The state education department is tendering for small laser projectors for college physics and stage-lighting rooms, and we want to bid with our own scanning head: two motor-driven mirrors that steer one beam in X and Y. The framework is for 3,000 heads a year. It has to be in the 15,000 points a second class. As delivered it must throw a 3 mm visible beam ±20 degrees optical on both axes. There's also a wide setting, ±30 degrees optical (±15 at the shaft), ideally with the same beam. The shafts should reach 20,000 degrees a second on a full stroke.

The head bolts with M3 screws to a flat plate in the projector that runs at 40 °C; we'll drill the plate to suit you. Keep it inside 70 x 70 x 45 mm and under 90 g. The servo amplifiers are already in the projector, on ±24 V, and can feed the head 15 W in all for hours. Each axis gets a cable with a six-way 2 mm PHR-6 plug, and we'll match the amplifier input to whatever position signal you pick. The rooms are indoors, but there's theatre haze, and the projectors travel by van. The tender scores repair: a college technician must be able to change a dead axis and centre the beam again with hand tools.

We're bidding a fixed price for four years, so I need the head at about 80 euros works cost, without amplifiers. Remember who we are: a small precision turning shop with an assembly bench. There's money for a few small moulds and no big tooling, and only two people here can do fine adjustment under a microscope, so don't make every unit depend on them.

The designer's answer:

The beam has to hit one mirror, then a second at right angles to it, and stay on both at every corner of the field. That sets the mirrors. The mirrors set the inertia, and the inertia sets the motor.

**Getting the mirrors close**

An optical angle of ±20 degrees is ±10 at the shaft, about a 45 degree rest. At the worst end the beam meets a mirror 55 degrees off square, so a 7 mm wide mirror shows it 7 × cos 55 = 4.0 mm. That takes a 3 mm beam. The two axes are skew, 8 mm apart. Each mirror is 0.6 mm thick and sweeps a circle of 7.0 mm, so they pass with 1 mm between them at any angle.

On the second mirror the beam walks 8 × tan 20 = 2.9 mm each way, plus about 1.6 mm for its own half width: 4.5 mm. The coated faces stand 0.3 mm off the axes and both mirrors tilt, which makes it 4.9 mm at the worst corner. With its motor's nose 7 mm from the first axis, an 11 mm mirror would reach 5.0 mm past that axis, just enough here. With the axes 12 mm apart the walk alone is 4.4 mm and the beam would run off that tip. The wide setting is harder: 8 × tan 30 = 4.6 mm would leave 0.4 mm for half a beam. So the Y axis has a longer mirror of its own, and the X axis keeps the 11 mm one and its lower inertia.

At 30 degrees the beam's centre walks 4.6 mm, and its half width, slanted across both mirrors, takes up to 1.5 × √(1 + 1.33) = 2.3 mm: 6.9 mm in all. The Y mirror is 16 mm long and reaches 7.5 mm. On the other side the beam leaves past the Y motor's nose, 5.25 mm in radius. Its edge is then (7.7 + 5.25) × tan 30 + 1.7 − 0.3 = 8.9 mm from the X axis, so the nose stands 9.5 mm from it.

Across its width a mirror now shows the beam 7 × cos 60 = 3.5 mm, moved 0.26 mm to one side by the coated face. So the beam enters 0.25 mm off both axes, 12.75 mm above the plate and 19.75 mm from the X arm's outer face, and has 0.24 mm left beside it.

A plain 17 mm cylinder would stand in the beam's way: 8.48 mm off the Y axis, the beam's edge is already 10.8 mm from the X axis. So each housing narrows in a cone to 10.5 mm over its last 3.5 mm.

**A rotor that can keep up**

A moving coil would give a light rotor, but its leads flex at every point drawn. I use a moving magnet: the copper stands still, sheds heat into the housing and has no flexing wire. There are no gears; the mirror sits on the shaft.

The magnet is NdFeB, 3.38 mm in diameter and 14 mm between its shoulders, magnetised across. Two saddle coils of 58 turns in series lie round it, inside a soft steel sleeve. At an estimated 0.3 T, 116 turns × 2 sides × 0.3 T × 14 mm × 3.5 mm gives 3.4 mN m/A. The spread of the windings brings that down to about 2.5.

The rotor has 0.027 g cm², and the 0.12 g mirror adds 0.12 × 0.7² / 12 = 0.005. At 1.5 A the torque is 3.75 mN m, so the acceleration is 3.75e-3 / 3.2e-9 = 1.2 million rad/s². The shaft reaches 20,000 degrees a second (349 rad/s) in 0.3 ms and 3 degrees. The longer Y mirror weighs 0.17 g and adds 0.007 instead of 0.005, so the Y axis gets 3.75e-3 / 3.4e-9 = 1.1 million rad/s² and takes 0.32 ms and 3.2 degrees. A 4 mm magnet would give about 1.4 times the torque, but it doubles the magnet's own inertia and needs larger cups, so nothing is gained.

Hot, at 100 °C, the coils have 10.9 ohms. The peak takes 1.5 × 10.9 = 16.4 V, plus 0.9 V of back EMF and 2.5 V in the amplifier: 19.8 V, inside the 24 V rail. For lasting work I allow 0.8 A, which gives 2 mN m. At 80 °C that is 0.8² × 10.3 = 6.6 W in each motor. I estimate 2.5 K/W from coil to housing and 3.4 K/W on to the plate, so 6.6 × 5.9 = 39 K over a 40 °C plate. The coils are potted in filled epoxy for this reason, and the bracket has a tapped fixing hole under each arm.

The magnet sits in a cup on each of two stainless 303 stub shafts. A magnetic steel would lead flux round the magnet and away from the coils. Tenons on the magnet key into slits across the cups, so poles, mirror, stop pin and sensor vane are clocked without a fixture for each angle. The bearings are shielded 2 x 5 x 2.5 mm. The front one is bonded; the rear outer ring slides under a wave washer pressed in 0.2 mm at 8 N/mm, or 1.6 N.

A cross pin in the rear shaft meets rubber pads at 20 degrees each way, 5 beyond the travel.

**Knowing the angle without setting it**

A capacitive sensor is precise, but its plates need fine gaps and its circuit costs more. The price points to light: one infrared LED, a moulded vane and two photodiode chips with two cells each. Each cell spans 40 degrees and the blade covers half of it, so the signal runs to ±20 degrees. Keys and dowels bring zero within 2 degrees of mid travel, 4.5 at worst. Even then 15 + 4.5 = 19.5 stays in range, and the amplifier's offset takes out the rest. No sensor's zero is set under the microscope. Placing and wire-bonding the bare chips would need it for every board, so a board assembler does that: the sensor board is bought with its header soldered, washed, and only then its chips bonded. Coil, LED, common and two cell sums need exactly six pins.

**Holding, aiming and swapping**

Flanged motors would need slotted holes to aim. A split clamp lets a motor turn and slide, and one M3 screw locks it. Both motors are built from the same pieces, but for the longer Y mirror. The front shaft is also bonded half a turn round, because the X mirror's coated face looks up and the Y mirror's down, so each axis has its own spare.

The bracket is an aluminium angle, 5 mm thick with 29.5 mm arms, 37 mm high. Sawn from extrusion it starts with 10 cm³ of metal; a solid block would start with 32, and at this price I won't turn two thirds of it into chips. It weighs about 20 g. In steel it would weigh 56 g and take the head to about 106 g, over the limit.

Housing, cap and bearing seat are turned in 6061, with all the housing's bores cut in one chucking so that they share an axis. The sleeve is turned in free-cutting steel. Only three pieces are moulded, all small: the coil former, whose posts and tail place the coils, the vane and the end cover. Pads are cut from rubber strip. Magnets, coils, bearings, mirrors, finished sensor boards, pins and screws are bought.

**Building one**

Coils go on the former, the sleeve slides over them, and the lot is potted. The shafts are bonded to the magnet in a V-block and the rotor is magnetised. Bearing, shim, washer and seat follow. Lengths scatter more than the washer can take, so a shim is picked at a dry fit until the seat rises 0.2 mm. This is the one fit made for each motor, and it needs a gauge, not a microscope. Then come the pads and pin.

Stator and rotor enter the housing from behind. The board lies on the seat's rim, 0.05 mm proud, so three M1.6 screws through the cap clamp seat, board and cap together. Two enamelled coil leads run through a notch to the board; the LED's leads go down a sleeved duct in the cap. None of them moves. The mirror is glued on last.

To change an axis, the technician unplugs it, loosens one screw, slides the motor outwards, sets the spare to the same depth with a caliper, since no shoulder does it, and turns it until the beam is centred. Hands, eyes and a shiny hex key are then beside an open laser beam, so the projector must hold it to 1 mW, the class 2 limit, while its lid is off. How it does so, by a lid switch that turns the laser down or by a filter, still has to be settled with whoever builds the projector. Bore and spare must be free of grease, and the screw is tightened to its set torque, with thread locker.

**Against the brief**

- 3 mm beam at ±20 degrees: met, with 0.5 mm left at the mirrors' edges.
- ±30 degrees: met at the drawn sizes only, with the same 3 mm beam. It has 0.24 mm left at the mirrors' edges, and 0.6 mm at the Y mirror's tip and at its motor's nose. The mirrors' width and centring and the beam's own place all draw on that 0.24 mm, so their tolerances must be added up before release.
- Visible light: met, by a mirror coated for 380 to 700 nm.
- 20,000 degrees a second: met by calculation. 15,000 points a second: to be tested with the amplifier, above all on the Y axis, whose longer mirror rings at a lower pitch.
- Size: met, 59 x 56 x 39 mm aimed, and up to about 65 mm across if the X connector leans over.
- Mass: met, about 70 g by estimate.
- ±24 V: met, at 19.8 V. 15 W: met, at 13 W for both motors.
- 40 °C plate: coils at about 80 °C, to be tested. No sensor guards them; the amplifier's current limit must.
- M3 fixing and PHR-6 plug: met.
- Position signal: two photocell currents, for the amplifier input to be matched to. The amplifier must also feed the LED, at 0 to 5 V, and hold the sum of the cells constant. Whether the ones in the projector can is a question for you, still open. The LED's series resistor, about 200 ohms, isn't in the model yet and must be added to the sensor board.
- Repair: missed until the projector limits its laser with the lid off; it then takes a hex key, a caliper and a small torque driver, and a spare motor for each axis. The X clamp's jaw is long, with 1.5 mm of web beside the bore. It gets 0.15 N m, and from about 0.2 it takes a set.
- Van travel: to be tested. Only friction holds a motor, an estimated 1 N m against 3.75 mN m of reaction.
- Haze: to be tested. The bearings have shields and the sensor a nearly closed cap, but the mirrors are open and need cleaning.
- Few moulds: met, with three, plus an extrusion die for the bracket's angle, as 29.5 mm arms aren't a stock size. Little fine adjustment: met, as the angles need no setting and a board assembler places and wire-bonds the bare chips. The price of the bonded boards counts in the 80 euros. Bench time for 3,000 a year is to be tested.
- 80 euros: not costed. The whole works cost has to be added up before the bid, at prices that hold for the four years. The angle stock and the pieces shared by both motors serve it. Whether the optical sensor still does hangs on a quote for its bonded boards, two to a head.

**Open beam**

The model that follows is the head alone and doesn't have the laser's limit. That limit holds up the head's release, and so do the tolerances at ±30 degrees, the LED's resistor, the question about the amplifiers and the quote for the bonded boards.

design.py (build123d, millimetres) builds the pieces and their assembly, and ends with product, the parts list, where each made piece names the folder of its shop programs. Its other words: bodies: what moves as one, the first standing still; joins: how the copies of a body hold; joints: a tree, each at 0 in the pose drawn; flexible: thin and springy; cables: drawn only; order: each copy with the way it comes from, and how far; show: about six seconds of the product at work; stands: false if it is held, hung or bolted down; mounted: what a wall, door or bench holds; part_of: the larger machine; yearly: how many are made in a year; spec: the ratings, loads, sizes and flows of such a product; drives: what moves each axis; tools: tool points with their payload; tolerances: datums, sizes and fits that matter, by piece. Part 1 of 2:

FILE: design.py
"""Two-axis galvanometer scanner: two like moving-magnet motors in a split-clamp bracket."""

import math

from build123d import *


# Bracket: the origin is its outer corner, on the fixing face.
ARM, WALL, HEIGHT = 29.5, 5, 37
SECTION_R, EDGE = 0.4, 0.3
AXIS_OUT = 19.5  # each motor's axis from the outer face of the other arm
X_HEIGHT, AXIS_GAP = 12.5, 8
Y_HEIGHT = X_HEIGHT + AXIS_GAP
CLAMP_D, CLAMP_PLAY = 17, 0.04  # H7; the anodising of bore and housing takes up half of the play
SLIT_FROM, SLIT = 22, 2
CLAMP_HEIGHT = 32.5
M3, M3_CLEAR, M3_PITCH = 3, 3.4, 0.5
HEAD_D, HEAD_H, KEY, KEY_DEPTH, KNURLS, KNURL_L = 5.5, 3, 2.5, 1.65, 40, 2.3  # ISO 4762 M3
# Bores and housings are degreased, and the clamp screws set by torque driver, with thread locker: 0.15 N m on the long X jaw (200 MPa in its web),
# 0.3 N m on the short Y jaw (110 MPa). Each motor then holds 1 N m. From 0.2 N m the X jaw takes a set, and grips on.
CLAMP_SCREW_L, CLAMP_TAPPED = 12, 13.5  # from the arm's end
FOOT_X, FOOT_Y, FOOT_TAPPED = 10, 22.5, 6  # one M3 fixing hole under each arm, so that both pass their heat to the base plate
FOOT_HOLES = [(-FOOT_X, WALL / 2), (-WALL / 2, FOOT_Y)]
LABEL_W, LABEL_H, LABEL_T, LABEL_R, LABEL_X, LABEL_Z = 15, 7, 0.1, 1, -11, 31

# Motor: z runs from the nose to the rear, x toward the board's tab; angles count from the tab, seen from behind.
FIT = 0.02  # play of bonded seats
END_PLAY = 0.2  # keeps the moulded former clear of the housing and of the bearing seat
LEAD_IN, BREAK = 0.3, 0.1
BODY_D, BODY_L, NOSE_D, NOSE_L = CLAMP_D - CLAMP_PLAY, 26.5, 10.5, 3.5
NOSE_HOLE, NOSE_WALL = 4.4, 0.8
STATOR_D = 9.8
LEAD_ANGLE, LEAD_W, LEAD_DEPTH = 30, 2, 2  # the notch for the coil leads
M16, M16_CLEAR, M16_PITCH = 1.6, 1.8, 0.35
CAP_SCREW_R, CAP_SCREW_ANGLE, CAP_SCREW_L, CAP_SCREW_TAPPED = 6.8, 80, 10, 3.6
DOWEL_D, DOWEL_L, DOWEL_HOLE, DOWEL_R, DOWEL_ANGLE, DOWEL_DEPTH = 1, 6, 1.05, 6.8, 115, 2.3

# Bearings: MR52ZZ. Retaining compound fills the play of three seats; the rear outer ring slides, greased, in a bore that the anodising closes to 5 H6.
SHAFT_D, BEARING_D, BEARING_W, INNER_RING_D, OUTER_RING_BORE = 2, 5, 2.5, 2.9, 4
JOURNAL_D, FRONT_SEAT_D, REAR_SEAT_D = SHAFT_D - FIT, BEARING_D + FIT, BEARING_D + FIT / 2
# The board lies on the rear seat's rim, and clamps it onto a shoulder of the housing.
SEAT_D, SEAT_PROUD, SEAT_RECESS_D = 10.7, 0.05, 9.5
SEAT_BAND = 0.02  # plus or minus, on the seat's length and on its shoulder's depth
# The shim is picked for each motor at a dry fit, before the stop pin goes in: let go, the seat must rise 0.2 +-0.03 off its shoulder (1.6 N of preload).
WASHER_D, WASHER_BORE, WASHER_T, WASHER_FREE, WASHER_FITTED, SHIM_T = 4.9, 3.9, 0.06, 0.65, 0.45, 0.15

# Stator: 2 x 58 turns of 0.112 wire give 2.5 mN m/A and 8.3 ohms. At mid travel the magnet's poles face the gaps between the coils.
IRON_BORE, IRON_L = 7.8, 17.3
FORMER_D, FORMER_BORE, FLANGE_D, FLANGE_T, DRAFT = 6.2, 4.4, 9.6, 0.8, 0.5
GATE_FLAT = 4.35  # from the axis: a gate vestige of 0.5 clears the housing, and the flange still covers the iron's mouth
RECESS_D, RECESS_DEPTH = 5.4, 0.3  # keeps the flange off the sliding outer ring
POST_W, POST_L, POST_R = 3.7, 12.4, 1
TAIL_FROM, TAIL_T, TAIL_W, TAIL_FOOT, FOOT_PLAY = 3.9, 0.8, 1.8, 6.8, 0.25
LEAD_HOLE_W, LEAD_HOLE_L, LEAD_HOLE_AT, WIRE_D = 0.75, 1.3, 3.5, 0.13
COIL_L, COIL_GAP, COIL_R, COIL_PLAY = 16.2, 0.8, 1.5, 0.08
FREEBOARD = 0.5  # the former's tube stands this far above the resin

# Rotor: 0.027 g cm2 without the mirror. The shafts are bonded to the magnet with both journals lying in one V-block, within 0.01 of run-out.
# It is then magnetised along its tenons, in a fixture that takes the north pole's side from the vane's flat.
CUP_D, CUP_BORE, CUP_DEPTH, CUP_HEEL, CUP_FLOOR, SHOULDER_D = 4.05, 3.4, 3, 0.7, 1.3, 2.7
MAGNET_D, MAGNET_L, MAGNET_EDGE = CUP_BORE - FIT, 14, 0.2  # ground to h6, and to 0.02 between its shoulders
CUP_SLIT, TENON_H = 1.6, 0.5
SHAFT_OUT, SLOT_W, SLOT_DEPTH = 3, 0.7, 2
LIP_L = 0.5  # the short jaw on the coated face
MIRROR_W, MIRROR_L, LONG_MIRROR_L, MIRROR_T, BOND_L = 7, 11, 16, 0.6, 1.8  # the long mirror is the Y axis's
PIN_D, PIN_L, PIN_HOLE = 0.8, 6, 0.85
STOP_W, STOP_DEPTH, STOP_ANGLE, SEAT_HOLE = 4.8, 1.3, LEAD_ANGLE + 90, 3.5
PAD_L, PAD_T, PAD_H = 8, 1, 1.2  # the pin meets these rubber pads at 20 degrees each way
TIP_D, TIP_FLAT = 1.4, 0.3  # the flat's distance from the axis
VANE_R, VANE_ANGLE, VANE_T, HUB_D, HUB_H, VANE_GAP, VANE_PRESS = 4, 40, 0.6, 2.7, 1.2, 0.45, 0.04

# Sensor board and rear end
BOARD_T, BOARD_D, TAB_L, TAB_W, TAB_R = 1.6, 17.4, 17.5, 16.4, 0.5
BOARD_HOLE, BOARD_DOWEL_HOLE, CELL_ANGLE = 2.6, 1.15, 90
CELL_L, CELL_W, CELL_T, CELL_AT, SECTOR_RADII, SECTOR_DEPTH = 5.4, 2.5, 0.4, 2.75, (2.2, 3.8), 0.03
BOND_PAD = (3.3, 2)
HEADER_L, HEADER_W, HEADER_H, HEADER_WALL, HEADER_FLOOR = 13.9, 4.5, 6, 0.5, 1.6  # JST B6B-PH-K
WAYS, PITCH, POST_SIDE, POST_H, POST_TAIL, POST_HOLE, ROW_INSET = 6, 2, 0.5, 4.5, 3.4, 0.75, 1.7
KEYWAY_L, LATCH_W, LATCH_DEPTH, RELIEF_W, RELIEF_DEPTH, RELIEF_H = 9, 0.6, 2.5, 1.3, 1.5, 0.9
ROW_X = 13.7
SOLDER_FOOT_D, SOLDER_TIP_D, SOLDER_H = 1.5, 0.8, 1.4
COIL_PADS, COIL_PAD_HOLE, BEAD_D = [(8.8, -6.4), (10.7, -4.9)], 0.8, 1.6
CAP_L = 6.6
CHAMBER_D, CHAMBER_DEPTH, POCKET_D, POCKET_DEPTH = 10, 3.6, 8, 2.2
SINK_D, SINK_DEPTH = 2.6, 1
LED_D, LED_H, LED_HOLE, LED_BODY_W, LED_BODY_L, LED_BODY_H = 1.8, 0.8, 1.85, 2, 2.2, 1.3  # subminiature package
LEG_W, LEG_T, LEG_SPAN, LEG_JOINT = 0.5, 0.2, 7.2, 3.2  # its legs leave sideways, and are soldered 2 from the body
WINDOW_ANGLE, WINDOW_W, WINDOW_L, WINDOW_FROM, WINDOW_CORNER = 10, 2.4, 3.2, 6.1, 1  # the notch in which the LED's leads are soldered
DUCT_D, DUCT_R, GROOVE_W, GROOVE_DEPTH = 1.25, 7.1, 1.5, 1.4
SLEEVE_D, SLEEVE_BORE, SLEEVE_L = 1.2, 0.8, CAP_L - WINDOW_L - GROOVE_DEPTH
LED_PADS = [(7.3, WINDOW_W / 4), (7.3, -WINDOW_W / 4)]  # anode and cathode, in the window
COVER_T, COVER_EDGE, COVER_SCREW_R, COVER_SCREW_ANGLE = 0.8, 0.15, 6.8, 30
MARK_D, MARK_DEPTH, MARK_R, MARK_ANGLE = 2, 0.15, 6, 80
COVER_SCREW_L, COVER_SCREW_TAPPED, PILOT_H, PILOT_DRAFT = 3, 2.9, 0.4, 5
PAN_D, PAN_H, CROSS_L, CROSS_W, CROSS_DEPTH = 2.4, 0.55, 1.6, 0.35, 0.75  # JCIS 10-70 miniature pan head, M1.6

# Stations along the motor
IRON_Z = NOSE_WALL + BEARING_W
COIL_MIDDLE = IRON_L - END_PLAY - COIL_L / 2  # from the iron's front face
LEAD_START, LEAD_Y = COIL_MIDDLE + COIL_L / 2 - COIL_R, (COIL_GAP - WIRE_D) / 2  # where the leads leave the coils
LINK_AT = LEAD_START + LEAD_IN
SEAT_Z = IRON_Z + IRON_L + FLANGE_T + END_PLAY
BOARD_Z = BODY_L + SEAT_PROUD
SEAT_L, SEAT_DEPTH = BOARD_Z - SEAT_Z, BEARING_W + SHIM_T + WASHER_FITTED
WASHER_Z = SEAT_Z + BEARING_W + SHIM_T - (WASHER_FREE - WASHER_FITTED) / 2  # its crests press on the shim and on the seat's floor alike
MAGNET_Z = IRON_Z + COIL_MIDDLE - MAGNET_L / 2
PAD_Z = SEAT_Z + SEAT_L - STOP_DEPTH
PIN_Z = (PAD_Z + BOARD_Z) / 2
CAP_Z = BOARD_Z + BOARD_T
VANE_Z = CAP_Z + CELL_T + VANE_GAP
COVER_Z = CAP_Z + CAP_L
LED_Z = COVER_Z - POCKET_DEPTH
FRONT_SHOULDER, FRONT_END = MAGNET_Z - IRON_Z, MAGNET_Z + SHAFT_OUT  # from the magnet's shoulder
REAR_SHOULDER, REAR_PIN, REAR_STEP = (z - MAGNET_Z - MAGNET_L for z in (SEAT_Z, PIN_Z, VANE_Z))
REAR_END = REAR_STEP + HUB_H

NOSE_OUT = (12.5, 10)  # the X and the Y nose, each from the outer face of its arm; the Y nose stands back, out of the beam
TAB_LEAN = (44, 41)
MIRROR_ANGLE = -36  # the mirror's plane at mid travel
MIRROR_BACKS = (0, 180)  # once aimed, the X mirror's coated face looks up and the Y mirror's down; the shaft's jaw and the epoxy lie on the back
FRONT_SLIT_ANGLE, REAR_SLIT_ANGLE = MIRROR_ANGLE - LEAD_ANGLE, LEAD_ANGLE - STOP_ANGLE  # the poles, from the mirror's plane and from the stop pin
REST = (-8, 7)
RATED_TORQUE, PEAK_TORQUE = 0.002, 0.00375  # N m of the direct drive, at 0.8 A lasting and 1.5 A peak
# A 3 mm beam clears the full 30 degrees optical, with 0.24 left at the mirrors' edges,
# if it enters 12.75 above the base plate and 19.75 from the X arm's outer face: 0.25 off both axes.
FIELD, SCAN = 10, 15  # each way at the shaft: the field as delivered, and the full travel
WORKING_LEAN = -45  # both mirrors, when the beam is centred

ON_BASE = (Align.CENTER, Align.CENTER, Align.MIN)
FROM_AXIS = (Align.MIN, Align.CENTER)


def polar(radius, angle):
    return radius * math.cos(math.radians(angle)), radius * math.sin(math.radians(angle))


def circle_of(radius, angle, count):
    return [polar(radius, angle + k * 360 / count) for k in range(count)]


CAP_SCREWS = circle_of(CAP_SCREW_R, CAP_SCREW_ANGLE, 3)
COVER_SCREWS = circle_of(COVER_SCREW_R, COVER_SCREW_ANGLE, 3)
DOWELS = circle_of(DOWEL_R, DOWEL_ANGLE, 2)
POSTS_Y = [(k - (WAYS - 1) / 2) * PITCH for k in range(WAYS)]
SECTION = [(0, 0), (0, ARM), (-WALL, ARM), (-WALL, WALL), (-ARM, WALL), (-ARM, 0)]


def make_section():
    """The extruded angle."""
    with BuildSketch() as section:
        Polygon(*SECTION, align=None)
        fillet(section.vertices(), SECTION_R)
    return section.sketch


def make_bracket():
    with BuildPart() as bracket:
        extrude(make_section(), amount=HEIGHT)
        ends = bracket.faces().sort_by(Axis.Z)
        chamfer(ends[0].edges() + ends[-1].edges(), EDGE)
        for face, along, height in ((Plane.XZ, -1, X_HEIGHT), (Plane.YZ, 1, Y_HEIGHT)):
            with BuildSketch(face):
                with Locations((along * AXIS_OUT, height)):
                    Circle(CLAMP_D / 2)
            extrude(amount=-WALL, mode=Mode.SUBTRACT)
            chamfer(bracket.edges(Select.LAST).filter_by(GeomType.CIRCLE), LEAD_IN)
            with BuildSketch(face):
                with Locations((along * (SLIT_FROM + SLIT / 2), height)):
                    Rectangle(SLIT, HEIGHT, align=(Align.CENTER, Align.MIN))
            extrude(amount=-WALL, mode=Mode.SUBTRACT)
        with Locations(*CLAMP_SEATS):
            CounterBoreHole(M3 / 2, M3_CLEAR / 2, ARM - SLIT_FROM, CLAMP_TAPPED)
        with Locations(*FOOT_HOLES):
            Cylinder(M3 / 2, FOOT_TAPPED, align=ON_BASE, mode=Mode.SUBTRACT)
    return bracket.part


def make_housing():
    rim, mouth, bore, seat = BODY_D / 2, SEAT_D / 2, STATOR_D / 2, FRONT_SEAT_D / 2
    with BuildPart() as housing:
        with BuildSketch(Plane.XZ):
            Polygon((NOSE_HOLE / 2, 0), (NOSE_D / 2, 0), (rim, NOSE_L), (rim, BODY_L - BREAK), (rim - BREAK, BODY_L),
                    (mouth + BREAK, BODY_L), (mouth, BODY_L - LEAD_IN), (mouth, SEAT_Z), (bore + BREAK, SEAT_Z), (bore, SEAT_Z - LEAD_IN),
                    (bore, IRON_Z), (seat + LEAD_IN, IRON_Z), (seat, IRON_Z - LEAD_IN), (seat, NOSE_WALL), (NOSE_HOLE / 2, NOSE_WALL), align=None)
        revolve(axis=Axis.Z)
        with BuildSketch(Plane.XY.offset(BODY_L)):
            Rectangle(BODY_D, LEAD_W, rotation=LEAD_ANGLE, align=FROM_AXIS)
        extrude(amount=-LEAD_DEPTH, mode=Mode.SUBTRACT)
        with Locations((0, 0, BODY_L)):
            with Locations(*CAP_SCREWS):
                Hole(M16 / 2, CAP_SCREW_TAPPED)
            with Locations(*DOWELS):
                Hole(DOWEL_HOLE / 2, DOWEL_DEPTH)
    return housing.part


def make_back_iron():
    with BuildPart() as iron:
        with BuildSketch():
            Circle((STATOR_D - FIT) / 2)
            Circle(IRON_BORE / 2, mode=Mode.SUBTRACT)
        extrude(amount=IRON_L)
        chamfer(iron.edges().filter_by(GeomType.CIRCLE), LEAD_IN)
    return iron.part


def make_former_core(end):
    """Half of the former's bore, widening from the middle toward its front (-1) or its recessed rear (1) end."""
    middle = (IRON_L + FLANGE_T) / 2
    with BuildPart() as core:
        with BuildSketch(Plane.XY.offset(middle)):
            Circle(FORMER_BORE / 2)
        extrude(amount=end * middle, taper=-DRAFT)
        if end > 0:
            with Locations((0, 0, 2 * middle - RECESS_DEPTH)):
                Cylinder(RECESS_D / 2, RECESS_DEPTH, align=ON_BASE)
    return core.part


def make_posts():
    """The two posts that stand in the coils' windows."""
    with BuildPart() as posts:
        with BuildSketch(Plane.XZ):
            with Locations((0, COIL_MIDDLE)):
                RectangleRounded(POST_W, POST_L, POST_R)
        extrude(amount=IRON_BORE / 2, both=True)
        Cylinder(IRON_BORE / 2 - COIL_PLAY, IRON_L, align=ON_BASE, mode=Mode.INTERSECT)
    return posts.part


def make_lead_hole():
    """The way of the coil leads through the former's flange."""
    with BuildPart() as hole:
        with BuildSketch(Plane.XY.offset(IRON_L)):
            with Locations((LEAD_HOLE_AT, 0)):
                SlotOverall(LEAD_HOLE_L, LEAD_HOLE_W, rotation=90)
        extrude(amount=FLANGE_T)
    return hole.part


def make_former():
    """Carries a coil on each post. Its tail keys the bearing seat and, by its foot, the housing's lead notch. The flange's flat takes the gate."""
    foot = BODY_L - LEAD_DEPTH + FOOT_PLAY - IRON_Z
    with BuildPart() as former:
        add(make_posts())
        with Locations((0, 0, END_PLAY)):
            Cylinder(FORMER_D / 2, IRON_L - END_PLAY, align=ON_BASE)
        with Locations((0, 0, IRON_L)):
            Cylinder(FLANGE_D / 2, FLANGE_T, align=ON_BASE)
        split(bisect_by=Plane.YZ.offset(-GATE_FLAT))
        with BuildSketch(Plane.XZ):
            with Locations((TAIL_FROM, IRON_L + FLANGE_T)):
                Rectangle(TAIL_T, foot - IRON_L - FLANGE_T, align=Align.MIN)
            with Locations((TAIL_FROM, foot)):
                Rectangle(TAIL_FOOT - TAIL_FROM, TAIL_T, align=Align.MIN)
        extrude(amount=TAIL_W / 2, both=True)
        add(make_lead_hole(), mode=Mode.SUBTRACT)
        for end in (-1, 1):
            add(make_former_core(end), mode=Mode.SUBTRACT)
    return former.part


def make_coil():
    """A saddle coil, centred on z = 0 and facing +y; it comes wound and pressed to shape."""
    with BuildPart() as coil:
        with BuildSketch():
            Circle(IRON_BORE / 2 - COIL_PLAY)
            Circle(FORMER_D / 2 + COIL_PLAY, mode=Mode.SUBTRACT)
        extrude(amount=COIL_L / 2, both=True)
        with BuildSketch(Plane.YZ):
            with Locations((COIL_GAP / 2, 0)):
                RectangleRounded(IRON_BORE, COIL_L, COIL_R, align=FROM_AXIS)
        extrude(amount=IRON_BORE, both=True, mode=Mode.INTERSECT)
        with BuildSketch(Plane.XZ):
            RectangleRounded(POST_W + 2 * BREAK, POST_L + 2 * BREAK, POST_R)
        extrude(amount=-IRON_BORE, mode=Mode.SUBTRACT)
    return coil.part


def make_lead_seal():
    """Stops the flange's hole round the leads before the stator is potted. A smear of the same resin seals the flange to the iron."""
    with BuildPart() as seal:
        add(make_lead_hole())
        with Locations(*((LEAD_HOLE_AT, side * LEAD_Y, IRON_L) for side in (1, -1))):
            Cylinder(BREAK, FLANGE_T, align=ON_BASE, mode=Mode.SUBTRACT)
    return seal.part


def make_potting():
    """Dosed under vacuum with the flange down and a PTFE plug in the bore. It soaks the coils, and fills all the room between former and iron."""
    coil, level = make_coil(), END_PLAY + FREEBOARD
    with BuildPart() as potting:
        with BuildSketch(Plane.XY.offset(level)):
            Circle(IRON_BORE / 2)
            Circle(FORMER_D / 2, mode=Mode.SUBTRACT)
        extrude(amount=IRON_L - level)
        add(make_posts(), mode=Mode.SUBTRACT)
        with Locations((0, 0, COIL_MIDDLE)):
            with PolarLocations(0, 2):
                add(coil, mode=Mode.SUBTRACT)
        with Locations(*((LEAD_HOLE_AT, side * LEAD_Y, LEAD_START - BREAK) for side in (1, -1))):
            Cylinder(BREAK, IRON_L, align=ON_BASE, mode=Mode.SUBTRACT)
        with Locations((-LEAD_HOLE_AT, 0, LINK_AT)):
            Cylinder(BREAK, 2 * COIL_GAP, rotation=(90, 0, 0), mode=Mode.SUBTRACT)
    return potting.part


def make_seat():
    """Holds the rear bearing; the board bears on its rim. The slot across its back takes the stop pads, the keyway along +x the former's tail and the leads."""
    rim, bore, recess = (SEAT_D - FIT) / 2, REAR_SEAT_D / 2, SEAT_L - END_PLAY
    with BuildPart() as seat:
        with BuildSketch(Plane.XZ):
            Polygon((bore + LEAD_IN, 0), (rim - BREAK, 0), (rim, LEAD_IN), (rim, SEAT_L), (SEAT_RECESS_D / 2, SEAT_L), (SEAT_RECESS_D / 2, recess),
                    (SEAT_HOLE / 2, recess), (SEAT_HOLE / 2, SEAT_DEPTH), (bore, SEAT_DEPTH), (bore, LEAD_IN), align=None)
        revolve(axis=Axis.Z)
        with BuildSketch(Plane.XY.offset(SEAT_L)):
            Rectangle(2 * SEAT_D, STOP_W, rotation=STOP_ANGLE - LEAD_ANGLE)
        extrude(amount=-STOP_DEPTH, mode=Mode.SUBTRACT)
        with BuildSketch():
            with Locations((LEAD_HOLE_AT - LEAD_HOLE_W / 2, 0)):
                Rectangle(SEAT_D, LEAD_W, align=FROM_AXIS)
        extrude(amount=SEAT_L, mode=Mode.SUBTRACT)
    return seat.part


def make_stop_pad():
    """Lines one wall of the stop slot, and takes the blow of a runaway rotor."""
    with BuildPart() as pad:
        Box(PAD_L, PAD_T, PAD_H, align=ON_BASE)
    return pad.part


def make_stub(shoulder, tip, slit_angle):
    """A stub shaft, with its cup's floor at z = 0. The slit across the cup keys the magnet's tenon, and lets out air and spare adhesive."""
    bore = CUP_BORE / 2
    with BuildPart() as stub:
        with BuildSketch(Plane.XZ):
            Polygon((0, 0), (bore, 0), (bore, LEAD_IN - CUP_DEPTH), (bore + BREAK, -CUP_DEPTH), (CUP_D / 2, -CUP_DEPTH), (CUP_D / 2, CUP_HEEL),
                    (SHOULDER_D / 2, CUP_FLOOR), (SHOULDER_D / 2, shoulder), (JOURNAL_D / 2, shoulder), *tip, align=None)
        revolve(axis=Axis.Z)
        with BuildSketch(Plane.XY.offset(-CUP_DEPTH)):
            Rectangle(2 * CUP_D, CUP_SLIT, rotation=slit_angle)
        extrude(amount=CUP_DEPTH + TENON_H + BREAK, mode=Mode.SUBTRACT)
    return stub.part


def make_front_shaft():
    """The mirror's back lies on the long jaw, at +y, which sets it parallel to the axis. The other jaw is cut back to a lip, out of the beam."""
    tip = [(JOURNAL_D / 2, FRONT_END - LEAD_IN), (JOURNAL_D / 2 - BREAK, FRONT_END), (0, FRONT_END)]
    with BuildPart() as shaft:
        add(make_stub(FRONT_SHOULDER, tip, FRONT_SLIT_ANGLE))
        for width, depth in ((SLOT_W, SLOT_DEPTH), (SHAFT_D, SLOT_DEPTH - LIP_L)):
            with BuildSketch(Plane.XY.offset(FRONT_END)):
                with Locations((0, MIRROR_T / 2)):
                    Rectangle(CUP_D, width, align=(Align.CENTER, Align.MAX))
            extrude(amount=-depth, mode=Mode.SUBTRACT)
    return shaft.part


def make_rear_shaft():
    """The stop pin's hole runs along x, and the vane's flat faces +x."""
    tip = [(JOURNAL_D / 2, REAR_STEP - LEAD_IN), (JOURNAL_D / 2 - BREAK, REAR_STEP), (TIP_D / 2, REAR_STEP), (TIP_D / 2, REAR_END - LEAD_IN),
           (TIP_D / 2 - BREAK, REAR_END), (0, REAR_END)]
    with BuildPart() as shaft:
        add(make_stub(REAR_SHOULDER, tip, REAR_SLIT_ANGLE))
        with BuildSketch(Plane.XZ):
            Polygon((TIP_FLAT, REAR_STEP), (SHAFT_D, REAR_STEP), (SHAFT_D, REAR_END), (TIP_FLAT - BREAK, REAR_END), (TIP_FLAT, REAR_END - BREAK), align=None)
        extrude(amount=SHAFT_D, both=True, mode=Mode.SUBTRACT)
        with BuildSketch(Plane.YZ):
            with Locations((0, REAR_PIN)):
                Circle(PIN_HOLE / 2)
        extrude(amount=SHAFT_D, both=True, mode=Mode.SUBTRACT)
    return shaft.part


def make_vane():
    """Two ribbed blades along x. Its D hole is pressed onto the shaft's flat, down to the shoulder, and locked with a drop of adhesive."""
    # The press bears on the front shaft's tip, so that the bearings take none of it.
    # Nothing is set: keys and dowels bring the sensor's zero within 2 degrees of mid travel (4.5 at worst); the amplifier's offset trimmer does the rest.
    with BuildPart() as vane:
        with BuildSketch():
            with PolarLocations(0, 2):
                Polygon((0, 0), polar(2 * VANE_R, -VANE_ANGLE / 2), polar(2 * VANE_R, VANE_ANGLE / 2), align=None)
            Circle(HUB_D / 2)
            Circle(VANE_R, mode=Mode.INTERSECT)
        extrude(amount=VANE_T)
        Cylinder(HUB_D / 2, HUB_H, align=ON_BASE)
        with BuildSketch(Plane.XZ):
            root, tip = HUB_D / 2 - BREAK, VANE_R - LEAD_IN
            Polygon((-tip, VANE_T), (tip, VANE_T), (root, HUB_H), (-root, HUB_H), align=None)
        extrude(amount=VANE_T / 2, both=True)
        with BuildSketch():
            Circle((TIP_D - VANE_PRESS) / 2)
            with PolarLocations(TIP_FLAT - VANE_PRESS / 2, 1, STOP_ANGLE - CELL_ANGLE):
                Rectangle(TIP_D, HUB_D, align=FROM_AXIS, mode=Mode.SUBTRACT)
        extrude(amount=HUB_H, mode=Mode.SUBTRACT)
    return vane.part


def make_board_outline():
    """A round end over the motor, with two flanks tangent to it that run out to the tab."""
    radius = BOARD_D / 2
    tangent = math.degrees(math.atan2(TAB_W / 2, TAB_L) + math.acos(radius / math.hypot(TAB_L, TAB_W / 2)))
    with BuildSketch() as outline:
        with BuildLine():
            Polyline(polar(radius, -tangent), (TAB_L, -TAB_W / 2), (TAB_L, TAB_W / 2), polar(radius, tangent))
            ThreePointArc(polar(radius, tangent), (-radius, 0), polar(radius, -tangent))
        make_face()
        fillet(outline.vertices().group_by(Axis.X)[-1], TAB_R)
    return outline.sketch


def make_board():
    holes = {BOARD_HOLE: [(0, 0)], M16_CLEAR: CAP_SCREWS, BOARD_DOWEL_HOLE: DOWELS, COIL_PAD_HOLE: COIL_PADS, POST_HOLE: [(ROW_X, y) for y in POSTS_Y]}
    with BuildPart() as board:
        extrude(make_board_outline(), amount=BOARD_T, dir=(0, 0, 1))
        for diameter, places in holes.items():
            with Locations(*places):
                Hole(diameter / 2)
    return board.part


def make_cap():
    """The dark chamber of the sensor in front, the LED's pocket behind. The window and the duct lie along +x."""
    rim, floor = BODY_D / 2, CAP_L - POCKET_DEPTH
    with BuildPart() as cap:
        with BuildSketch(Plane.XZ):
            Polygon((CHAMBER_D / 2, 0), (rim - BREAK, 0), (rim, BREAK), (rim, CAP_L - BREAK), (rim - BREAK, CAP_L), (POCKET_D / 2 + LEAD_IN, CAP_L),
                    (POCKET_D / 2, CAP_L - LEAD_IN), (POCKET_D / 2, floor), (LED_HOLE / 2 + BREAK, floor), (LED_HOLE / 2, floor - BREAK),
                    (LED_HOLE / 2, CHAMBER_DEPTH), (CHAMBER_D / 2, CHAMBER_DEPTH), align=None)
        revolve(axis=Axis.Z)
        with BuildSketch():
            with Locations((WINDOW_FROM, 0)):
                RectangleRounded(BODY_D, WINDOW_W, WINDOW_CORNER, align=FROM_AXIS)
        extrude(amount=WINDOW_L, mode=Mode.SUBTRACT)
        with BuildSketch(Plane.XY.offset(CAP_L)):
            SlotCenterPoint((DUCT_R / 2, 0), (DUCT_R, 0), GROOVE_W)
        extrude(amount=-GROOVE_DEPTH, mode=Mode.SUBTRACT)
        with Locations((DUCT_R, 0)):
            Hole(DUCT_D / 2)
        with Locations((0, 0, CAP_L)):
            with PolarLocations(CAP_SCREW_R, 3, CAP_SCREW_ANGLE - WINDOW_ANGLE):
                CounterBoreHole(M16_CLEAR / 2, SINK_D / 2, SINK_DEPTH)
            with PolarLocations(COVER_SCREW_R, 3, COVER_SCREW_ANGLE - WINDOW_ANGLE):
                Hole(M16 / 2, COVER_SCREW_TAPPED)
        with PolarLocations(DOWEL_R, 2, DOWEL_ANGLE - WINDOW_ANGLE):
            Cylinder(DOWEL_HOLE / 2, DOWEL_DEPTH, align=ON_BASE, mode=Mode.SUBTRACT)
    return cap.part


def make_cover():
    """A disc with a pilot for the cap's pocket, and three ejector marks outside."""
    with BuildPart() as cover:
        Cylinder(BODY_D / 2, COVER_T, align=ON_BASE)
        chamfer(cover.edges().sort_by(Axis.Z)[-1], COVER_EDGE)
        with BuildSketch():
            Circle(POCKET_D / 2 - BREAK)
        extrude(amount=-PILOT_H, taper=PILOT_DRAFT)
        with Locations(*COVER_SCREWS):
            Hole(M16_CLEAR / 2)
        with Locations((0, 0, COVER_T)):
            with PolarLocations(MARK_R, 3, MARK_ANGLE):
                Hole(MARK_D / 2, MARK_DEPTH)
    return cover.part


def make_magnet():
    """Its poles lie along x, as do the tenons that key it to both shafts."""
    with BuildPart() as magnet:
        Cylinder(MAGNET_D / 2, MAGNET_L, align=ON_BASE)
        chamfer(magnet.edges().filter_by(GeomType.CIRCLE), MAGNET_EDGE)
        with BuildSketch(Plane.XY.offset(-TENON_H)):
            Circle(MAGNET_D / 2 - MAGNET_EDGE)
            Rectangle(MAGNET_D, CUP_SLIT - FIT, mode=Mode.INTERSECT)
        extrude(amount=MAGNET_L + 2 * TENON_H)
        ends = magnet.faces().sort_by(Axis.Z)
        chamfer((ends[0].edges() + ends[-1].edges()).filter_by(Axis.X), BREAK)
    return magnet.part


def make_inner_ring():
    with BuildPart() as ring:
        Cylinder(INNER_RING_D / 2, BEARING_W, align=ON_BASE)
        Hole(SHAFT_D / 2)
        chamfer(ring.edges().filter_by(GeomType.CIRCLE).group_by(SortBy.RADIUS)[0], BREAK)
    return ring.part


def make_outer_ring():
    """With its two shields."""
    with BuildPart() as ring:
        Cylinder(BEARING_D / 2, BEARING_W, align=ON_BASE)
        chamfer(ring.edges().filter_by(GeomType.CIRCLE), BREAK)
        with Locations((0, 0, 0), (0, 0, BEARING_W)):
            Hole(OUTER_RING_BORE / 2, 2 * BREAK)
        Hole(INNER_RING_D / 2 + FIT)
    return ring.part


def make_shim():
    with BuildPart() as shim:
        Cylinder(WASHER_D / 2, SHIM_T, align=ON_BASE)
        Hole(WASHER_BORE / 2)
    return shim.part


def make_wave_washer():
    """Three waves, at its free height."""
    rise = (WASHER_FREE - WASHER_T) / 2
    rims = [Edge.make_spline([Vector(*polar(d / 2, a), rise * (1 - math.cos(math.radians(3 * a)))) for a in range(0, 360, 10)], periodic=True)
            for d in (WASHER_BORE, WASHER_D)]
    with BuildPart() as washer:
        add(Solid.extrude(Face.make_surface_from_curves(*rims), (0, 0, WASHER_T)))
    return washer.part


def make_pin(diameter, length):
    with BuildPart() as pin:
        Cylinder(diameter / 2, length, align=ON_BASE)
        chamfer(pin.edges().filter_by(GeomType.CIRCLE), diameter / 10)
    return pin.part


def make_mirror(length):
    with BuildPart() as mirror_glass:
        Box(MIRROR_W, MIRROR_T, length, align=ON_BASE)
    return mirror_glass.part


def make_mirror_bond():
    """The fillet of epoxy between the shaft's tip and the back of the mirror."""
    with BuildPart() as bond:
        Cone(JOURNAL_D / 2 - BREAK, SLOT_W / 2, BOND_L, align=ON_BASE)
        split(bisect_by=Plane.ZX.offset(MIRROR_T / 2))
    return bond.part


def make_photocell():
    """Two sector cells on one chip; the origin is the motor's axis."""
    with BuildPart() as chip:
        with Locations((0, CELL_AT)):
            Box(CELL_L, CELL_W, CELL_T, align=ON_BASE)
        with BuildSketch(Plane.XY.offset(CELL_T)):
            Polygon((0, 0), polar(CHAMBER_D, CELL_ANGLE - VANE_ANGLE), polar(CHAMBER_D, CELL_ANGLE + VANE_ANGLE), align=None)
            Circle(SECTOR_RADII[1], mode=Mode.INTERSECT)
            Circle(SECTOR_RADII[0], mode=Mode.SUBTRACT)
            Rectangle(BREAK, CHAMBER_D, mode=Mode.SUBTRACT)
        extrude(amount=-SECTOR_DEPTH, mode=Mode.SUBTRACT)
    return chip.part


def make_led():
    """Shines along -z from its flat-topped boss; its body lies on z = 0, and its legs run along y."""
    with BuildPart() as led:
        with BuildSketch():
            Circle(LED_D / 2)
        extrude(amount=-LED_H)
        fillet(led.edges().sort_by(Axis.Z)[0], BREAK)
        Box(LED_BODY_W, LED_BODY_L, LED_BODY_H, align=ON_BASE)
        with Locations((0, 0, LED_BODY_H / 2)):
            Box(LEG_W, LEG_SPAN, LEG_T)
    return led.part


def make_sleeve():
    """Lines the cap's duct, so that its edges can't chafe the LED's leads."""
    with BuildPart() as sleeve:
        Cylinder(SLEEVE_D / 2, SLEEVE_L, align=ON_BASE)
        Hole(SLEEVE_BORE / 2)
    return sleeve.part


def make_header():
    """The shroud of a JST B6B-PH-K, about the middle of its pin row; its keyway faces -x."""
    middle = HEADER_W / 2 - ROW_INSET
    with BuildPart() as header:
        with Locations((middle, 0)):
            Box(HEADER_W, HEADER_L, HEADER_H, align=ON_BASE)
        fillet(header.edges().filter_by(Axis.Z), 2 * BREAK)
        with BuildSketch(Plane.XY.offset(HEADER_FLOOR)):
            with Locations((middle, 0)):
                Rectangle(HEADER_W - 2 * HEADER_WALL, HEADER_L - 2 * HEADER_WALL)
            with Locations((-ROW_INSET, 0)):
                Rectangle(4 * HEADER_WALL, KEYWAY_L)
        extrude(amount=HEADER_H, mode=Mode.SUBTRACT)
        with BuildSketch(Plane.XY.offset(HEADER_H)):
            Rectangle(LATCH_W, 2 * HEADER_L)
        extrude(amount=-LATCH_DEPTH, mode=Mode.SUBTRACT)
        with BuildSketch():
            with Locations((HEADER_W - ROW_INSET, 0)):
                with GridLocations(0, PITCH, 1, WAYS):
                    Rectangle(2 * RELIEF_DEPTH, RELIEF_W)
        extrude(amount=RELIEF_H, mode=Mode.SUBTRACT)
        with GridLocations(0, PITCH, 1, WAYS):
            Box(POST_SIDE, POST_SIDE, HEADER_H, align=ON_BASE, mode=Mode.SUBTRACT)
    return header.part


def make_header_pin():
    with BuildPart() as pin:
        with Locations((0, 0, -POST_TAIL)):
            Box(POST_SIDE, POST_SIDE, POST_TAIL + POST_H, align=ON_BASE)
        chamfer(pin.edges().filter_by(Plane.XY), BREAK)
    return pin.part


def make_solder_cone():
    foot, tip = (SOLDER_FOOT_D / 2, 0), (SOLDER_TIP_D / 2, -SOLDER_H)
    with BuildPart() as solder:
        with BuildSketch(Plane.XZ):
            with BuildLine():
                Polyline(tip, (0, -SOLDER_H), (0, 0), foot)
                TangentArc(tip, foot, tangent=(0, 1))
            make_face()
        revolve(axis=Axis.Z)
        Box(POST_SIDE, POST_SIDE, POST_TAIL, mode=Mode.SUBTRACT)
    return solder.part


def make_solder_bead():
    """Stands on each face of the board at a coil lead's hole, which it half fills."""
    with BuildPart() as solder:
        with Locations((0, 0, BEAD_D / 4)):
            Sphere(BEAD_D / 2)
        split(bisect_by=Plane.XY)
        with BuildSketch():
            Circle((COIL_PAD_HOLE - FIT) / 2)
        extrude(amount=BREAK - BOARD_T / 2)
    return solder.part


def make_clamp_screw():
    """ISO 4762 M3, with a knurled head."""
    with BuildPart() as screw:
        Cylinder(HEAD_D / 2, HEAD_H, align=ON_BASE)
        chamfer(screw.edges().filter_by(GeomType.CIRCLE), EDGE)
        with BuildSketch(Plane.XY.offset(HEAD_H)):
            with PolarLocations(HEAD_D / 2, KNURLS):
                RegularPolygon(BREAK, 4)
        extrude(amount=-KNURL_L, mode=Mode.SUBTRACT)
        with BuildSketch(Plane.XY.offset(HEAD_H)):
            RegularPolygon(KEY / 2, 6, major_radius=False)
        extrude(amount=-KEY_DEPTH, mode=Mode.SUBTRACT)
        with BuildSketch():
            Circle(M3 / 2)
        extrude(amount=-CLAMP_SCREW_L)
        chamfer(screw.edges().sort_by(Axis.Z)[0], LEAD_IN)
    return screw.part


def make_pan_screw(length):
    """M1.6, with a cross recess."""
    with BuildPart() as screw:
        Cylinder(PAN_D / 2, PAN_H, align=ON_BASE)
        fillet(screw.edges().sort_by(Axis.Z)[-1], 2 * BREAK)
        with BuildSketch():
            Circle(M16 / 2)
        extrude(amount=-length)
        chamfer(screw.edges().sort_by(Axis.Z)[0], 2 * BREAK)
        for plane in (Plane.XZ, Plane.YZ):
            with BuildSketch(plane):
                floor = PAN_H - CROSS_DEPTH
                Polygon((-CROSS_L / 2, PAN_H), (-CROSS_W, floor), (CROSS_W, floor), (CROSS_L / 2, PAN_H), align=None)
            extrude(amount=CROSS_W / 2, both=True, mode=Mode.SUBTRACT)
    return screw.part


def make_label():
    with BuildPart() as label:
        with BuildSketch():
            RectangleRounded(LABEL_W, LABEL_H, LABEL_R)
        extrude(amount=LABEL_T)
    return label.part


# Places. Each motor's frame starts with its tab upright.
CLAMP_SEATS = [Plane((-ARM, WALL / 2, CLAMP_HEIGHT), z_dir=(-1, 0, 0)).location, Plane((-WALL / 2, ARM, CLAMP_HEIGHT), z_dir=(0, 1, 0)).location]
UPRIGHT = [Plane((-AXIS_OUT, NOSE_OUT[0], X_HEIGHT), (0, 0, 1), (0, -1, 0)).location,
           Plane((-NOSE_OUT[1], AXIS_OUT, Y_HEIGHT), (0, 0, 1), (1, 0, 0)).location]
STATORS = [place * Rot(Z=lean) for place, lean in zip(UPRIGHT, TAB_LEAN)]
ROTORS = [place * Rot(Z=rest) for place, rest in zip(STATORS, REST)]
AT_LEADS, AT_WINDOW, AT_STOP = Rot(Z=LEAD_ANGLE), Rot(Z=WINDOW_ANGLE), Rot(Z=STOP_ANGLE)
FORWARD = Rot(Z=MIRROR_ANGLE) * Rot(X=180)
BOTH_SIDES = [Rot(Z=0), Rot(Z=180)]
NAMES = ("x", "y")

STATOR_PIECES = {"Housing": 1, "Back iron": 1, "Coil former": 1, "Coil": 2, "Lead seal": 1, "Potting": 1, "Bearing seat": 1, "Bearing outer ring": 2,
                 "Shim": 1, "Wave washer": 1, "Stop pad": 2, "Dowel": 2, "Sensor board": 1, "Photocell": 2, "Header": 1, "Header pin": WAYS,
                 "Pin solder": WAYS, "Lead solder": 4, "Cap": 1, "LED": 1, "Sleeve": 1, "Cap screw": 3, "Cover": 1, "Cover screw": 3}
ROTOR_PIECES = {"Magnet": 1, "Front shaft": 1, "Rear shaft": 1, "Bearing inner ring": 2, "Stop pin": 1, "Vane": 1, "Mirror": 1, "Mirror bond": 1}


def copies(piece, motor):
    """The names of a piece's copies in the X (0) or Y (1) motor."""
    if piece == "Mirror":  # the one piece that differs between the motors
        return [("Mirror-1", "Long mirror-1")[motor]]
    count = {**STATOR_PIECES, **ROTOR_PIECES}[piece]
    return [f"{piece}-{motor * count + k + 1}" for k in range(count)]


def point(place, x=0, y=0, z=0):
    return [round(v, 4) for v in (place * Pos(x, y, z)).position]


def way(place, x=0, y=0, z=1):
    return [round(b - a, 4) for a, b in zip(point(place), point(place, x, y, z))]


def motor_joins(m):
    pairs = [("Back iron", "Housing", "glue"), ("Lead seal", "Coil former", "glue"), ("Coil former", "Potting", "glue"), ("Potting", "Back iron", "glue"),
             ("Coil", "Potting", "glue"), ("Front shaft", "Magnet", "glue"), ("Rear shaft", "Magnet", "glue"), ("Stop pin", "Rear shaft", "glue"),
             ("Vane", "Rear shaft", "press"), ("Vane", "Rear shaft", "glue"), ("Mirror", "Front shaft", "glue"), ("Mirror bond", "Mirror", "glue"),
             ("Photocell", "Sensor board", "glue"), ("Pin solder", "Sensor board", "solder"), ("Lead solder", "Sensor board", "solder"),
             ("Header pin", "Sensor board", "solder"), ("Stop pad", "Bearing seat", "glue"), ("Sleeve", "Cap", "glue"), ("LED", "Cap", "glue")]
    joins = [[copy, copies(base, m)[0], how] for piece, base, how in pairs for copy in copies(piece, m)]
    # The bearings are bonded with retaining compound; only the rear outer ring slides, under the wave washer.
    joins += [[ring, copies(shaft, m)[0], "glue"] for ring, shaft in zip(copies("Bearing inner ring", m), ("Front shaft", "Rear shaft"))]
    return joins + [[copies("Bearing outer ring", m)[0], copies("Housing", m)[0], "glue"]]


def motor_joints(m):
    """The motor is aimed by hand in its clamp; the amplifier turns its rotor."""
    name, line = NAMES[m], {"at": point(STATORS[m]), "axis": way(STATORS[m])}
    return [{"name": f"{name} aim", "type": "hinge", "on": "bracket", "moves": f"{name} stator", **line, "holds_by": ["Bracket-1", *copies("Housing", m)]},
            {"name": f"{name} scan", "type": "hinge", "on": f"{name} stator", "moves": f"{name} rotor", **line, "range": [-SCAN - REST[m], SCAN - REST[m]]}]


def motor_cables(m):
    """Two coil leads and the link between the coils, two leads of the LED, and an aluminium wedge bond for each of the four cells."""

    def wire(d, finish, *stations):
        return {"d": d, "finish": finish, "through": [[f"{NAMES[m]} stator", point(STATORS[m] * turn, *at), way(STATORS[m] * turn, *heading)]
                                                       for turn, at, heading in stations]}

    cables, plain = [], Rot(Z=0)
    for side, pad, loop in zip((1, -1), COIL_PADS, (2.9, 2.5)):
        beside, rim = side * 0.2, BODY_D / 2
        cables.append(wire(WIRE_D, "copper",
                           (AT_LEADS, (LEAD_HOLE_AT, side * LEAD_Y, IRON_Z + LEAD_START), (0, 0, 1)),
                           (AT_LEADS, (LEAD_HOLE_AT, side * LEAD_Y, SEAT_Z), (0, 0, 1)),
                           (AT_LEADS, (LEAD_HOLE_AT, beside, BODY_L - 1.4), (0, 0, 1)),
                           (AT_LEADS, (LEAD_HOLE_AT + 0.9, beside, BODY_L - 0.5), (1, 0, 0)),
                           (AT_LEADS, (rim - 0.5, beside, BODY_L - 0.5), (1, 0, 0)),
                           (Rot(Z=18), (rim + 0.9 + beside, 0, BODY_L - 1.6), (0, -1, -0.6)),
                           (Rot(Z=-8), (rim + 1.2 + beside, 0, BODY_L - loop), (0.2, -1, 0)),
                           (plain, (*pad, BOARD_Z - 1.2), (0, 0, 1))))
    cables.append(wire(WIRE_D, "copper", *((AT_LEADS, (-LEAD_HOLE_AT, side * COIL_GAP / 2, IRON_Z + LINK_AT), (0, -1, 0)) for side in (1, -1))))
    for side, pad, finish in zip((1, -1), LED_PADS, ("red plastic", "black plastic")):
        level, beside = COVER_Z - GROOVE_DEPTH + 0.6, side * 0.17
        cables.append(wire(0.3, finish,
                           (AT_WINDOW, (0, side * LEG_JOINT, LED_Z + (LED_BODY_H + LEG_T) / 2 + 0.15), (1, -side, 0)),
                           (AT_WINDOW, (POCKET_D / 2 - 2, side * LEG_JOINT / 3, level - 0.2), (1, -side, 0.2)),
                           (AT_WINDOW, (POCKET_D / 2, beside, level), (1, 0, 0)),
                           (AT_WINDOW, (DUCT_R - 0.9, beside, level), (1, 0, 0)),
                           (AT_WINDOW, (DUCT_R, beside, level - 0.9), (0, 0, -1)),
                           (AT_WINDOW, (DUCT_R, beside, CAP_Z + WINDOW_L), (0, 0, -1)),
                           (AT_WINDOW, (*pad, CAP_Z), (0, 0, -1))))
    for turn in BOTH_SIDES:
        for side in (1, -1):
            x, y = BOND_PAD
            cables.append(wire(0.05, "aluminium",
                               (turn, (side * (CELL_L / 2 - 0.3), y, CAP_Z + CELL_T), (side, 0, 1)),
                               (turn, (side * CELL_L / 2, y, CAP_Z + CELL_T + 0.12), (side, 0, 0)),
                               (turn, (side * x, y, CAP_Z), (side, 0, -1.5))))
    return cables


def motor_groups(m):
    """The sub-assemblies of one motor, and then the motor."""
    name, rear, front = NAMES[m], way(STATORS[m]), way(STATORS[m], z=-1)
    inner, outer = copies("Bearing inner ring", m), copies("Bearing outer ring", m)
    beads = copies("Lead solder", m)

    def put(what, side=None, travel=40):
        names = what if isinstance(what, list) else [f"@{name} {what[1:]}"] if what.startswith("@") else copies(what, m)
        return {"put": names, "from": side, "travel": travel} if side else {"put": names}

    def pour(piece):
        return {"put": copies(piece, m), "in_place": "poured"}

    groups = {
        "winding": [put("Coil former"), *(put([coil], way(STATORS[m] * AT_LEADS * turn, 0, 1, 0), 10) for coil, turn in zip(copies("Coil", m), BOTH_SIDES)),
                    put("Back iron", front), pour("Lead seal"), pour("Potting")],
        "armature": [put("Magnet"), put("Front shaft", front, 10), put("Rear shaft", rear, 10), put([inner[1], outer[1]], rear, 15), put("Shim", rear, 15),
                     put("Wave washer", rear, 15), put("Bearing seat", rear, 15), put("Stop pad", rear, 10),
                     put("Stop pin", way(ROTORS[m] * AT_STOP, 1, 0, 0), 12)],
        # Bought finished: the board assembler washes the board after soldering, and only then sets the chips in silver epoxy and wire bonds them.
        "sensor": [put("Sensor board"), put(copies("Header", m) + copies("Header pin", m), rear, 10), pour("Pin solder"), put("Photocell", rear, 10)],
        "lamp": [put("Cap"), put("Sleeve", rear, 10), put("LED", rear, 10)],
        # While its epoxy cures, a nest on the nose cone centres the mirror and clips it to the shaft's jaw.
        "motor": [put("Housing"), put([inner[0], outer[0]], rear), put("@winding", rear), put("@armature", rear), put("Dowel", rear, 10),
                  put("@sensor", rear, 15), put(beads[:2], rear, 10), put(beads[2:], front), put("Vane", rear, 10), put("@lamp", rear, 15),
                  put("Cap screw", rear, 15), put("Cover", rear, 10), put("Cover screw", rear, 10), put("Mirror", front, 10), pour("Mirror bond")],
    }
    return [{"group": f"{name} {group}", "steps": steps} for group, steps in groups.items()]


def male(d, pitch, length):
    return [{"male": True, "d": d, "pitch": pitch, "from": [0, 0, 0], "to": [0, 0, -length]}]


def beam(x, y, seconds):
    return {"move": {"x scan": x - REST[0], "y scan": y - REST[1]}, "seconds": seconds}


BEARING, HEADER = "ball bearing MR52ZZ 2 x 5 x 2.5", "JST PH header B6B-PH-K, 6 ways, 2 A"
BLACK_ALUMINIUM = {"material": "aluminium 6061-T6", "finish": "#1a1a1c anodised aluminium"}
SOLDER = {"bought": "solder SAC305", "material": "tin", "finish": "tin"}

product = {
    "name": "Two-axis galvanometer scanner",
    "yearly": 3000,
    "part_of": "laser projector",
    "stands": False,
    "mounted": ["Bracket-1"],
    "pieces": {
        "Bracket": {"folder": "bracket", **BLACK_ALUMINIUM},
        "Housing": {"folder": "housing", **BLACK_ALUMINIUM},
        "Cap": {"folder": "cap", **BLACK_ALUMINIUM},
        "Bearing seat": {"folder": "bearing_seat", **BLACK_ALUMINIUM},
        "Back iron": {"folder": "back_iron", "material": "free-cutting steel 11SMnPb30", "finish": "blackened steel"},
        "Front shaft": {"folder": "front_shaft", "material": "stainless steel 303", "finish": "stainless steel"},
        "Rear shaft": {"folder": "rear_shaft", "material": "stainless steel 303", "finish": "stainless steel"},
        "Coil former": {"folder": "coil_former", "material": "PA6-GF30", "finish": "#d9cfb4 plastic"},
        "Vane": {"folder": "vane", "material": "PA6", "finish": "black plastic"},
        "Cover": {"folder": "cover", "material": "PA6", "finish": "#2c2d2f plastic"},
        "Stop pad": {"folder": "stop_pad", "material": "rubber NBR", "finish": "black rubber"},
        "Sensor board": {"folder": "sensor_board", "material": "FR4", "finish": "#3f9455 plastic"},
        "Coil": {"bought": "self-bonded saddle coil, 58 turns of 0.112 enamelled wire, 4.15 ohm", "material": "copper", "finish": "copper", "grams": 0.3},
        "Lead seal": {"bought": "non-sag epoxy resin", "material": "epoxy", "finish": "#d6d6b4 plastic", "grams": 0.001},
        "Potting": {"bought": "filled epoxy potting resin, 0.7 W/m K, 155 C", "material": "epoxy", "finish": "#b9822f plastic", "grams": 0.25},
        "Magnet": {"bought": "NdFeB rotor magnet N48SH 3.38 x 15, ground h6, with end tenons, to be magnetised across", "material": "NdFeB",
                   "finish": "nickel", "grams": 0.98},
        "Bearing inner ring": {"bought": BEARING, "material": "bearing steel 100Cr6", "finish": "steel", "grams": 0.05},
        "Bearing outer ring": {"bought": BEARING, "material": "bearing steel 100Cr6", "finish": "steel", "grams": 0.14},
        "Shim": {"bought": "shim ring 3.9 x 4.9 x 0.15, picked from 0.1 to 0.4 in steps of 0.05", "material": "spring steel", "finish": "steel"},
        "Wave washer": {"bought": "wave washer 3.9 x 4.9 x 0.06, free height 0.65", "material": "spring steel", "finish": "steel", "flexible": True},
        "Stop pin": {"bought": "ISO2338 0.8x6"},
        "Dowel": {"bought": "ISO2338 1x6"},
        "Mirror": {"bought": "front-surface mirror 7 x 11 x 0.6, dielectric, 380 to 700 nm", "material": "glass", "finish": "silver", "grams": 0.12},
        "Long mirror": {"bought": "front-surface mirror 7 x 16 x 0.6, dielectric, 380 to 700 nm", "material": "glass", "finish": "silver", "grams": 0.17},
        "Mirror bond": {"bought": "slow-curing epoxy resin", "material": "epoxy", "finish": "#d6d6b4 plastic", "grams": 0.002},
        "Photocell": {"bought": "dual-sector silicon photodiode chip 5.4 x 2.5", "material": "silicon", "finish": "#23284a plastic", "grams": 0.013},
        "LED": {"bought": "subminiature infrared LED 875 nm, flat top, side legs, 110 degrees, 1.4 V 50 mA", "material": "epoxy", "finish": "clear",
                "grams": 0.015},
        "Sleeve": {"bought": "insulating sleeve 0.8 x 1.2, polyester", "material": "PET", "finish": "black plastic"},
        "Header": {"bought": HEADER, "material": "PA6", "finish": "white plastic", "grams": 0.18},
        "Header pin": {"bought": HEADER, "material": "brass C260", "finish": "tin", "grams": 0.018},
        "Pin solder": {**SOLDER, "grams": 0.006},
        "Lead solder": {**SOLDER, "grams": 0.015},
        "Clamp screw": {"bought": "ISO4762 M3x12", "finish": "blackened steel"},
        "Cap screw": {"bought": "miniature pan head screw M1.6 x 10, JCIS 10-70, with locking patch", "material": "steel", "finish": "nickel",
                      "threads": male(M16, M16_PITCH, CAP_SCREW_L)},
        "Cover screw": {"bought": "miniature pan head screw M1.6 x 3, JCIS 10-70, with locking patch", "material": "steel", "finish": "nickel",
                        "threads": male(M16, M16_PITCH, COVER_SCREW_L)},
        "Label": {"bought": "self-adhesive polyester label 15 x 7", "material": "PET", "finish": "#e2e4e4 plastic"},
    },

    "bodies": {"bracket": ["Bracket-1"],
               **{f"{NAMES[m]} {body}": [copy for piece in pieces for copy in copies(piece, m)]
                  for m in (0, 1) for body, pieces in (("stator", STATOR_PIECES), ("rotor", ROTOR_PIECES))}},
    "joins": [["Label-1", "Bracket-1", "glue"], *motor_joins(0), *motor_joins(1)],
    "joints": [*motor_joints(0), *motor_joints(1)],
    "drives": [{"joint": f"{NAMES[m]} scan", "by": [copies("Coil", m)[0], *copies("Magnet", m)], "rated": RATED_TORQUE, "peak": PEAK_TORQUE,
                "speed": 20000, "brake": False} for m in (0, 1)],
    "tools": [{"on": copies("Mirror", m)[0], "at": point(ROTORS[m], z=NOSE_OUT[m] - AXIS_OUT), "payload_kg": (0.00012, 0.00017)[m]} for m in (0, 1)],
    # Each motor is fed through its own header by a servo amplifier in the host, which also holds the fuses, the stop button and the laser's blanking.
    # Coil rail: amplifier on +-24 V, limited to 0.8 A rms and 1.5 A peak; pins 1 and 2, 0.8 mm tracks, two enamelled leads to the coils in series.
    # At 100 C (10.9 ohms) the peak takes 16.4 V, 0.9 V of back EMF and 2.5 V in the amplifier: 19.8 V. On +-15 V the hot motor gets 1.1 A.
    # Lamp rail: amplifier's AGC output, 0 to 5 V; pin 5, R1, red lead to the LED, black lead back to the common on pin 4.
    # The AGC holds the sum of the four cells constant: 13 mA at 4 V when new and cold, and up to 18 mA as the LED warms and ages.
    # Position; bond wires and tracks join the diagonal pairs to pins 3 and 6, the amplifier's inputs.
    "cables": [*motor_cables(0), *motor_cables(1)],
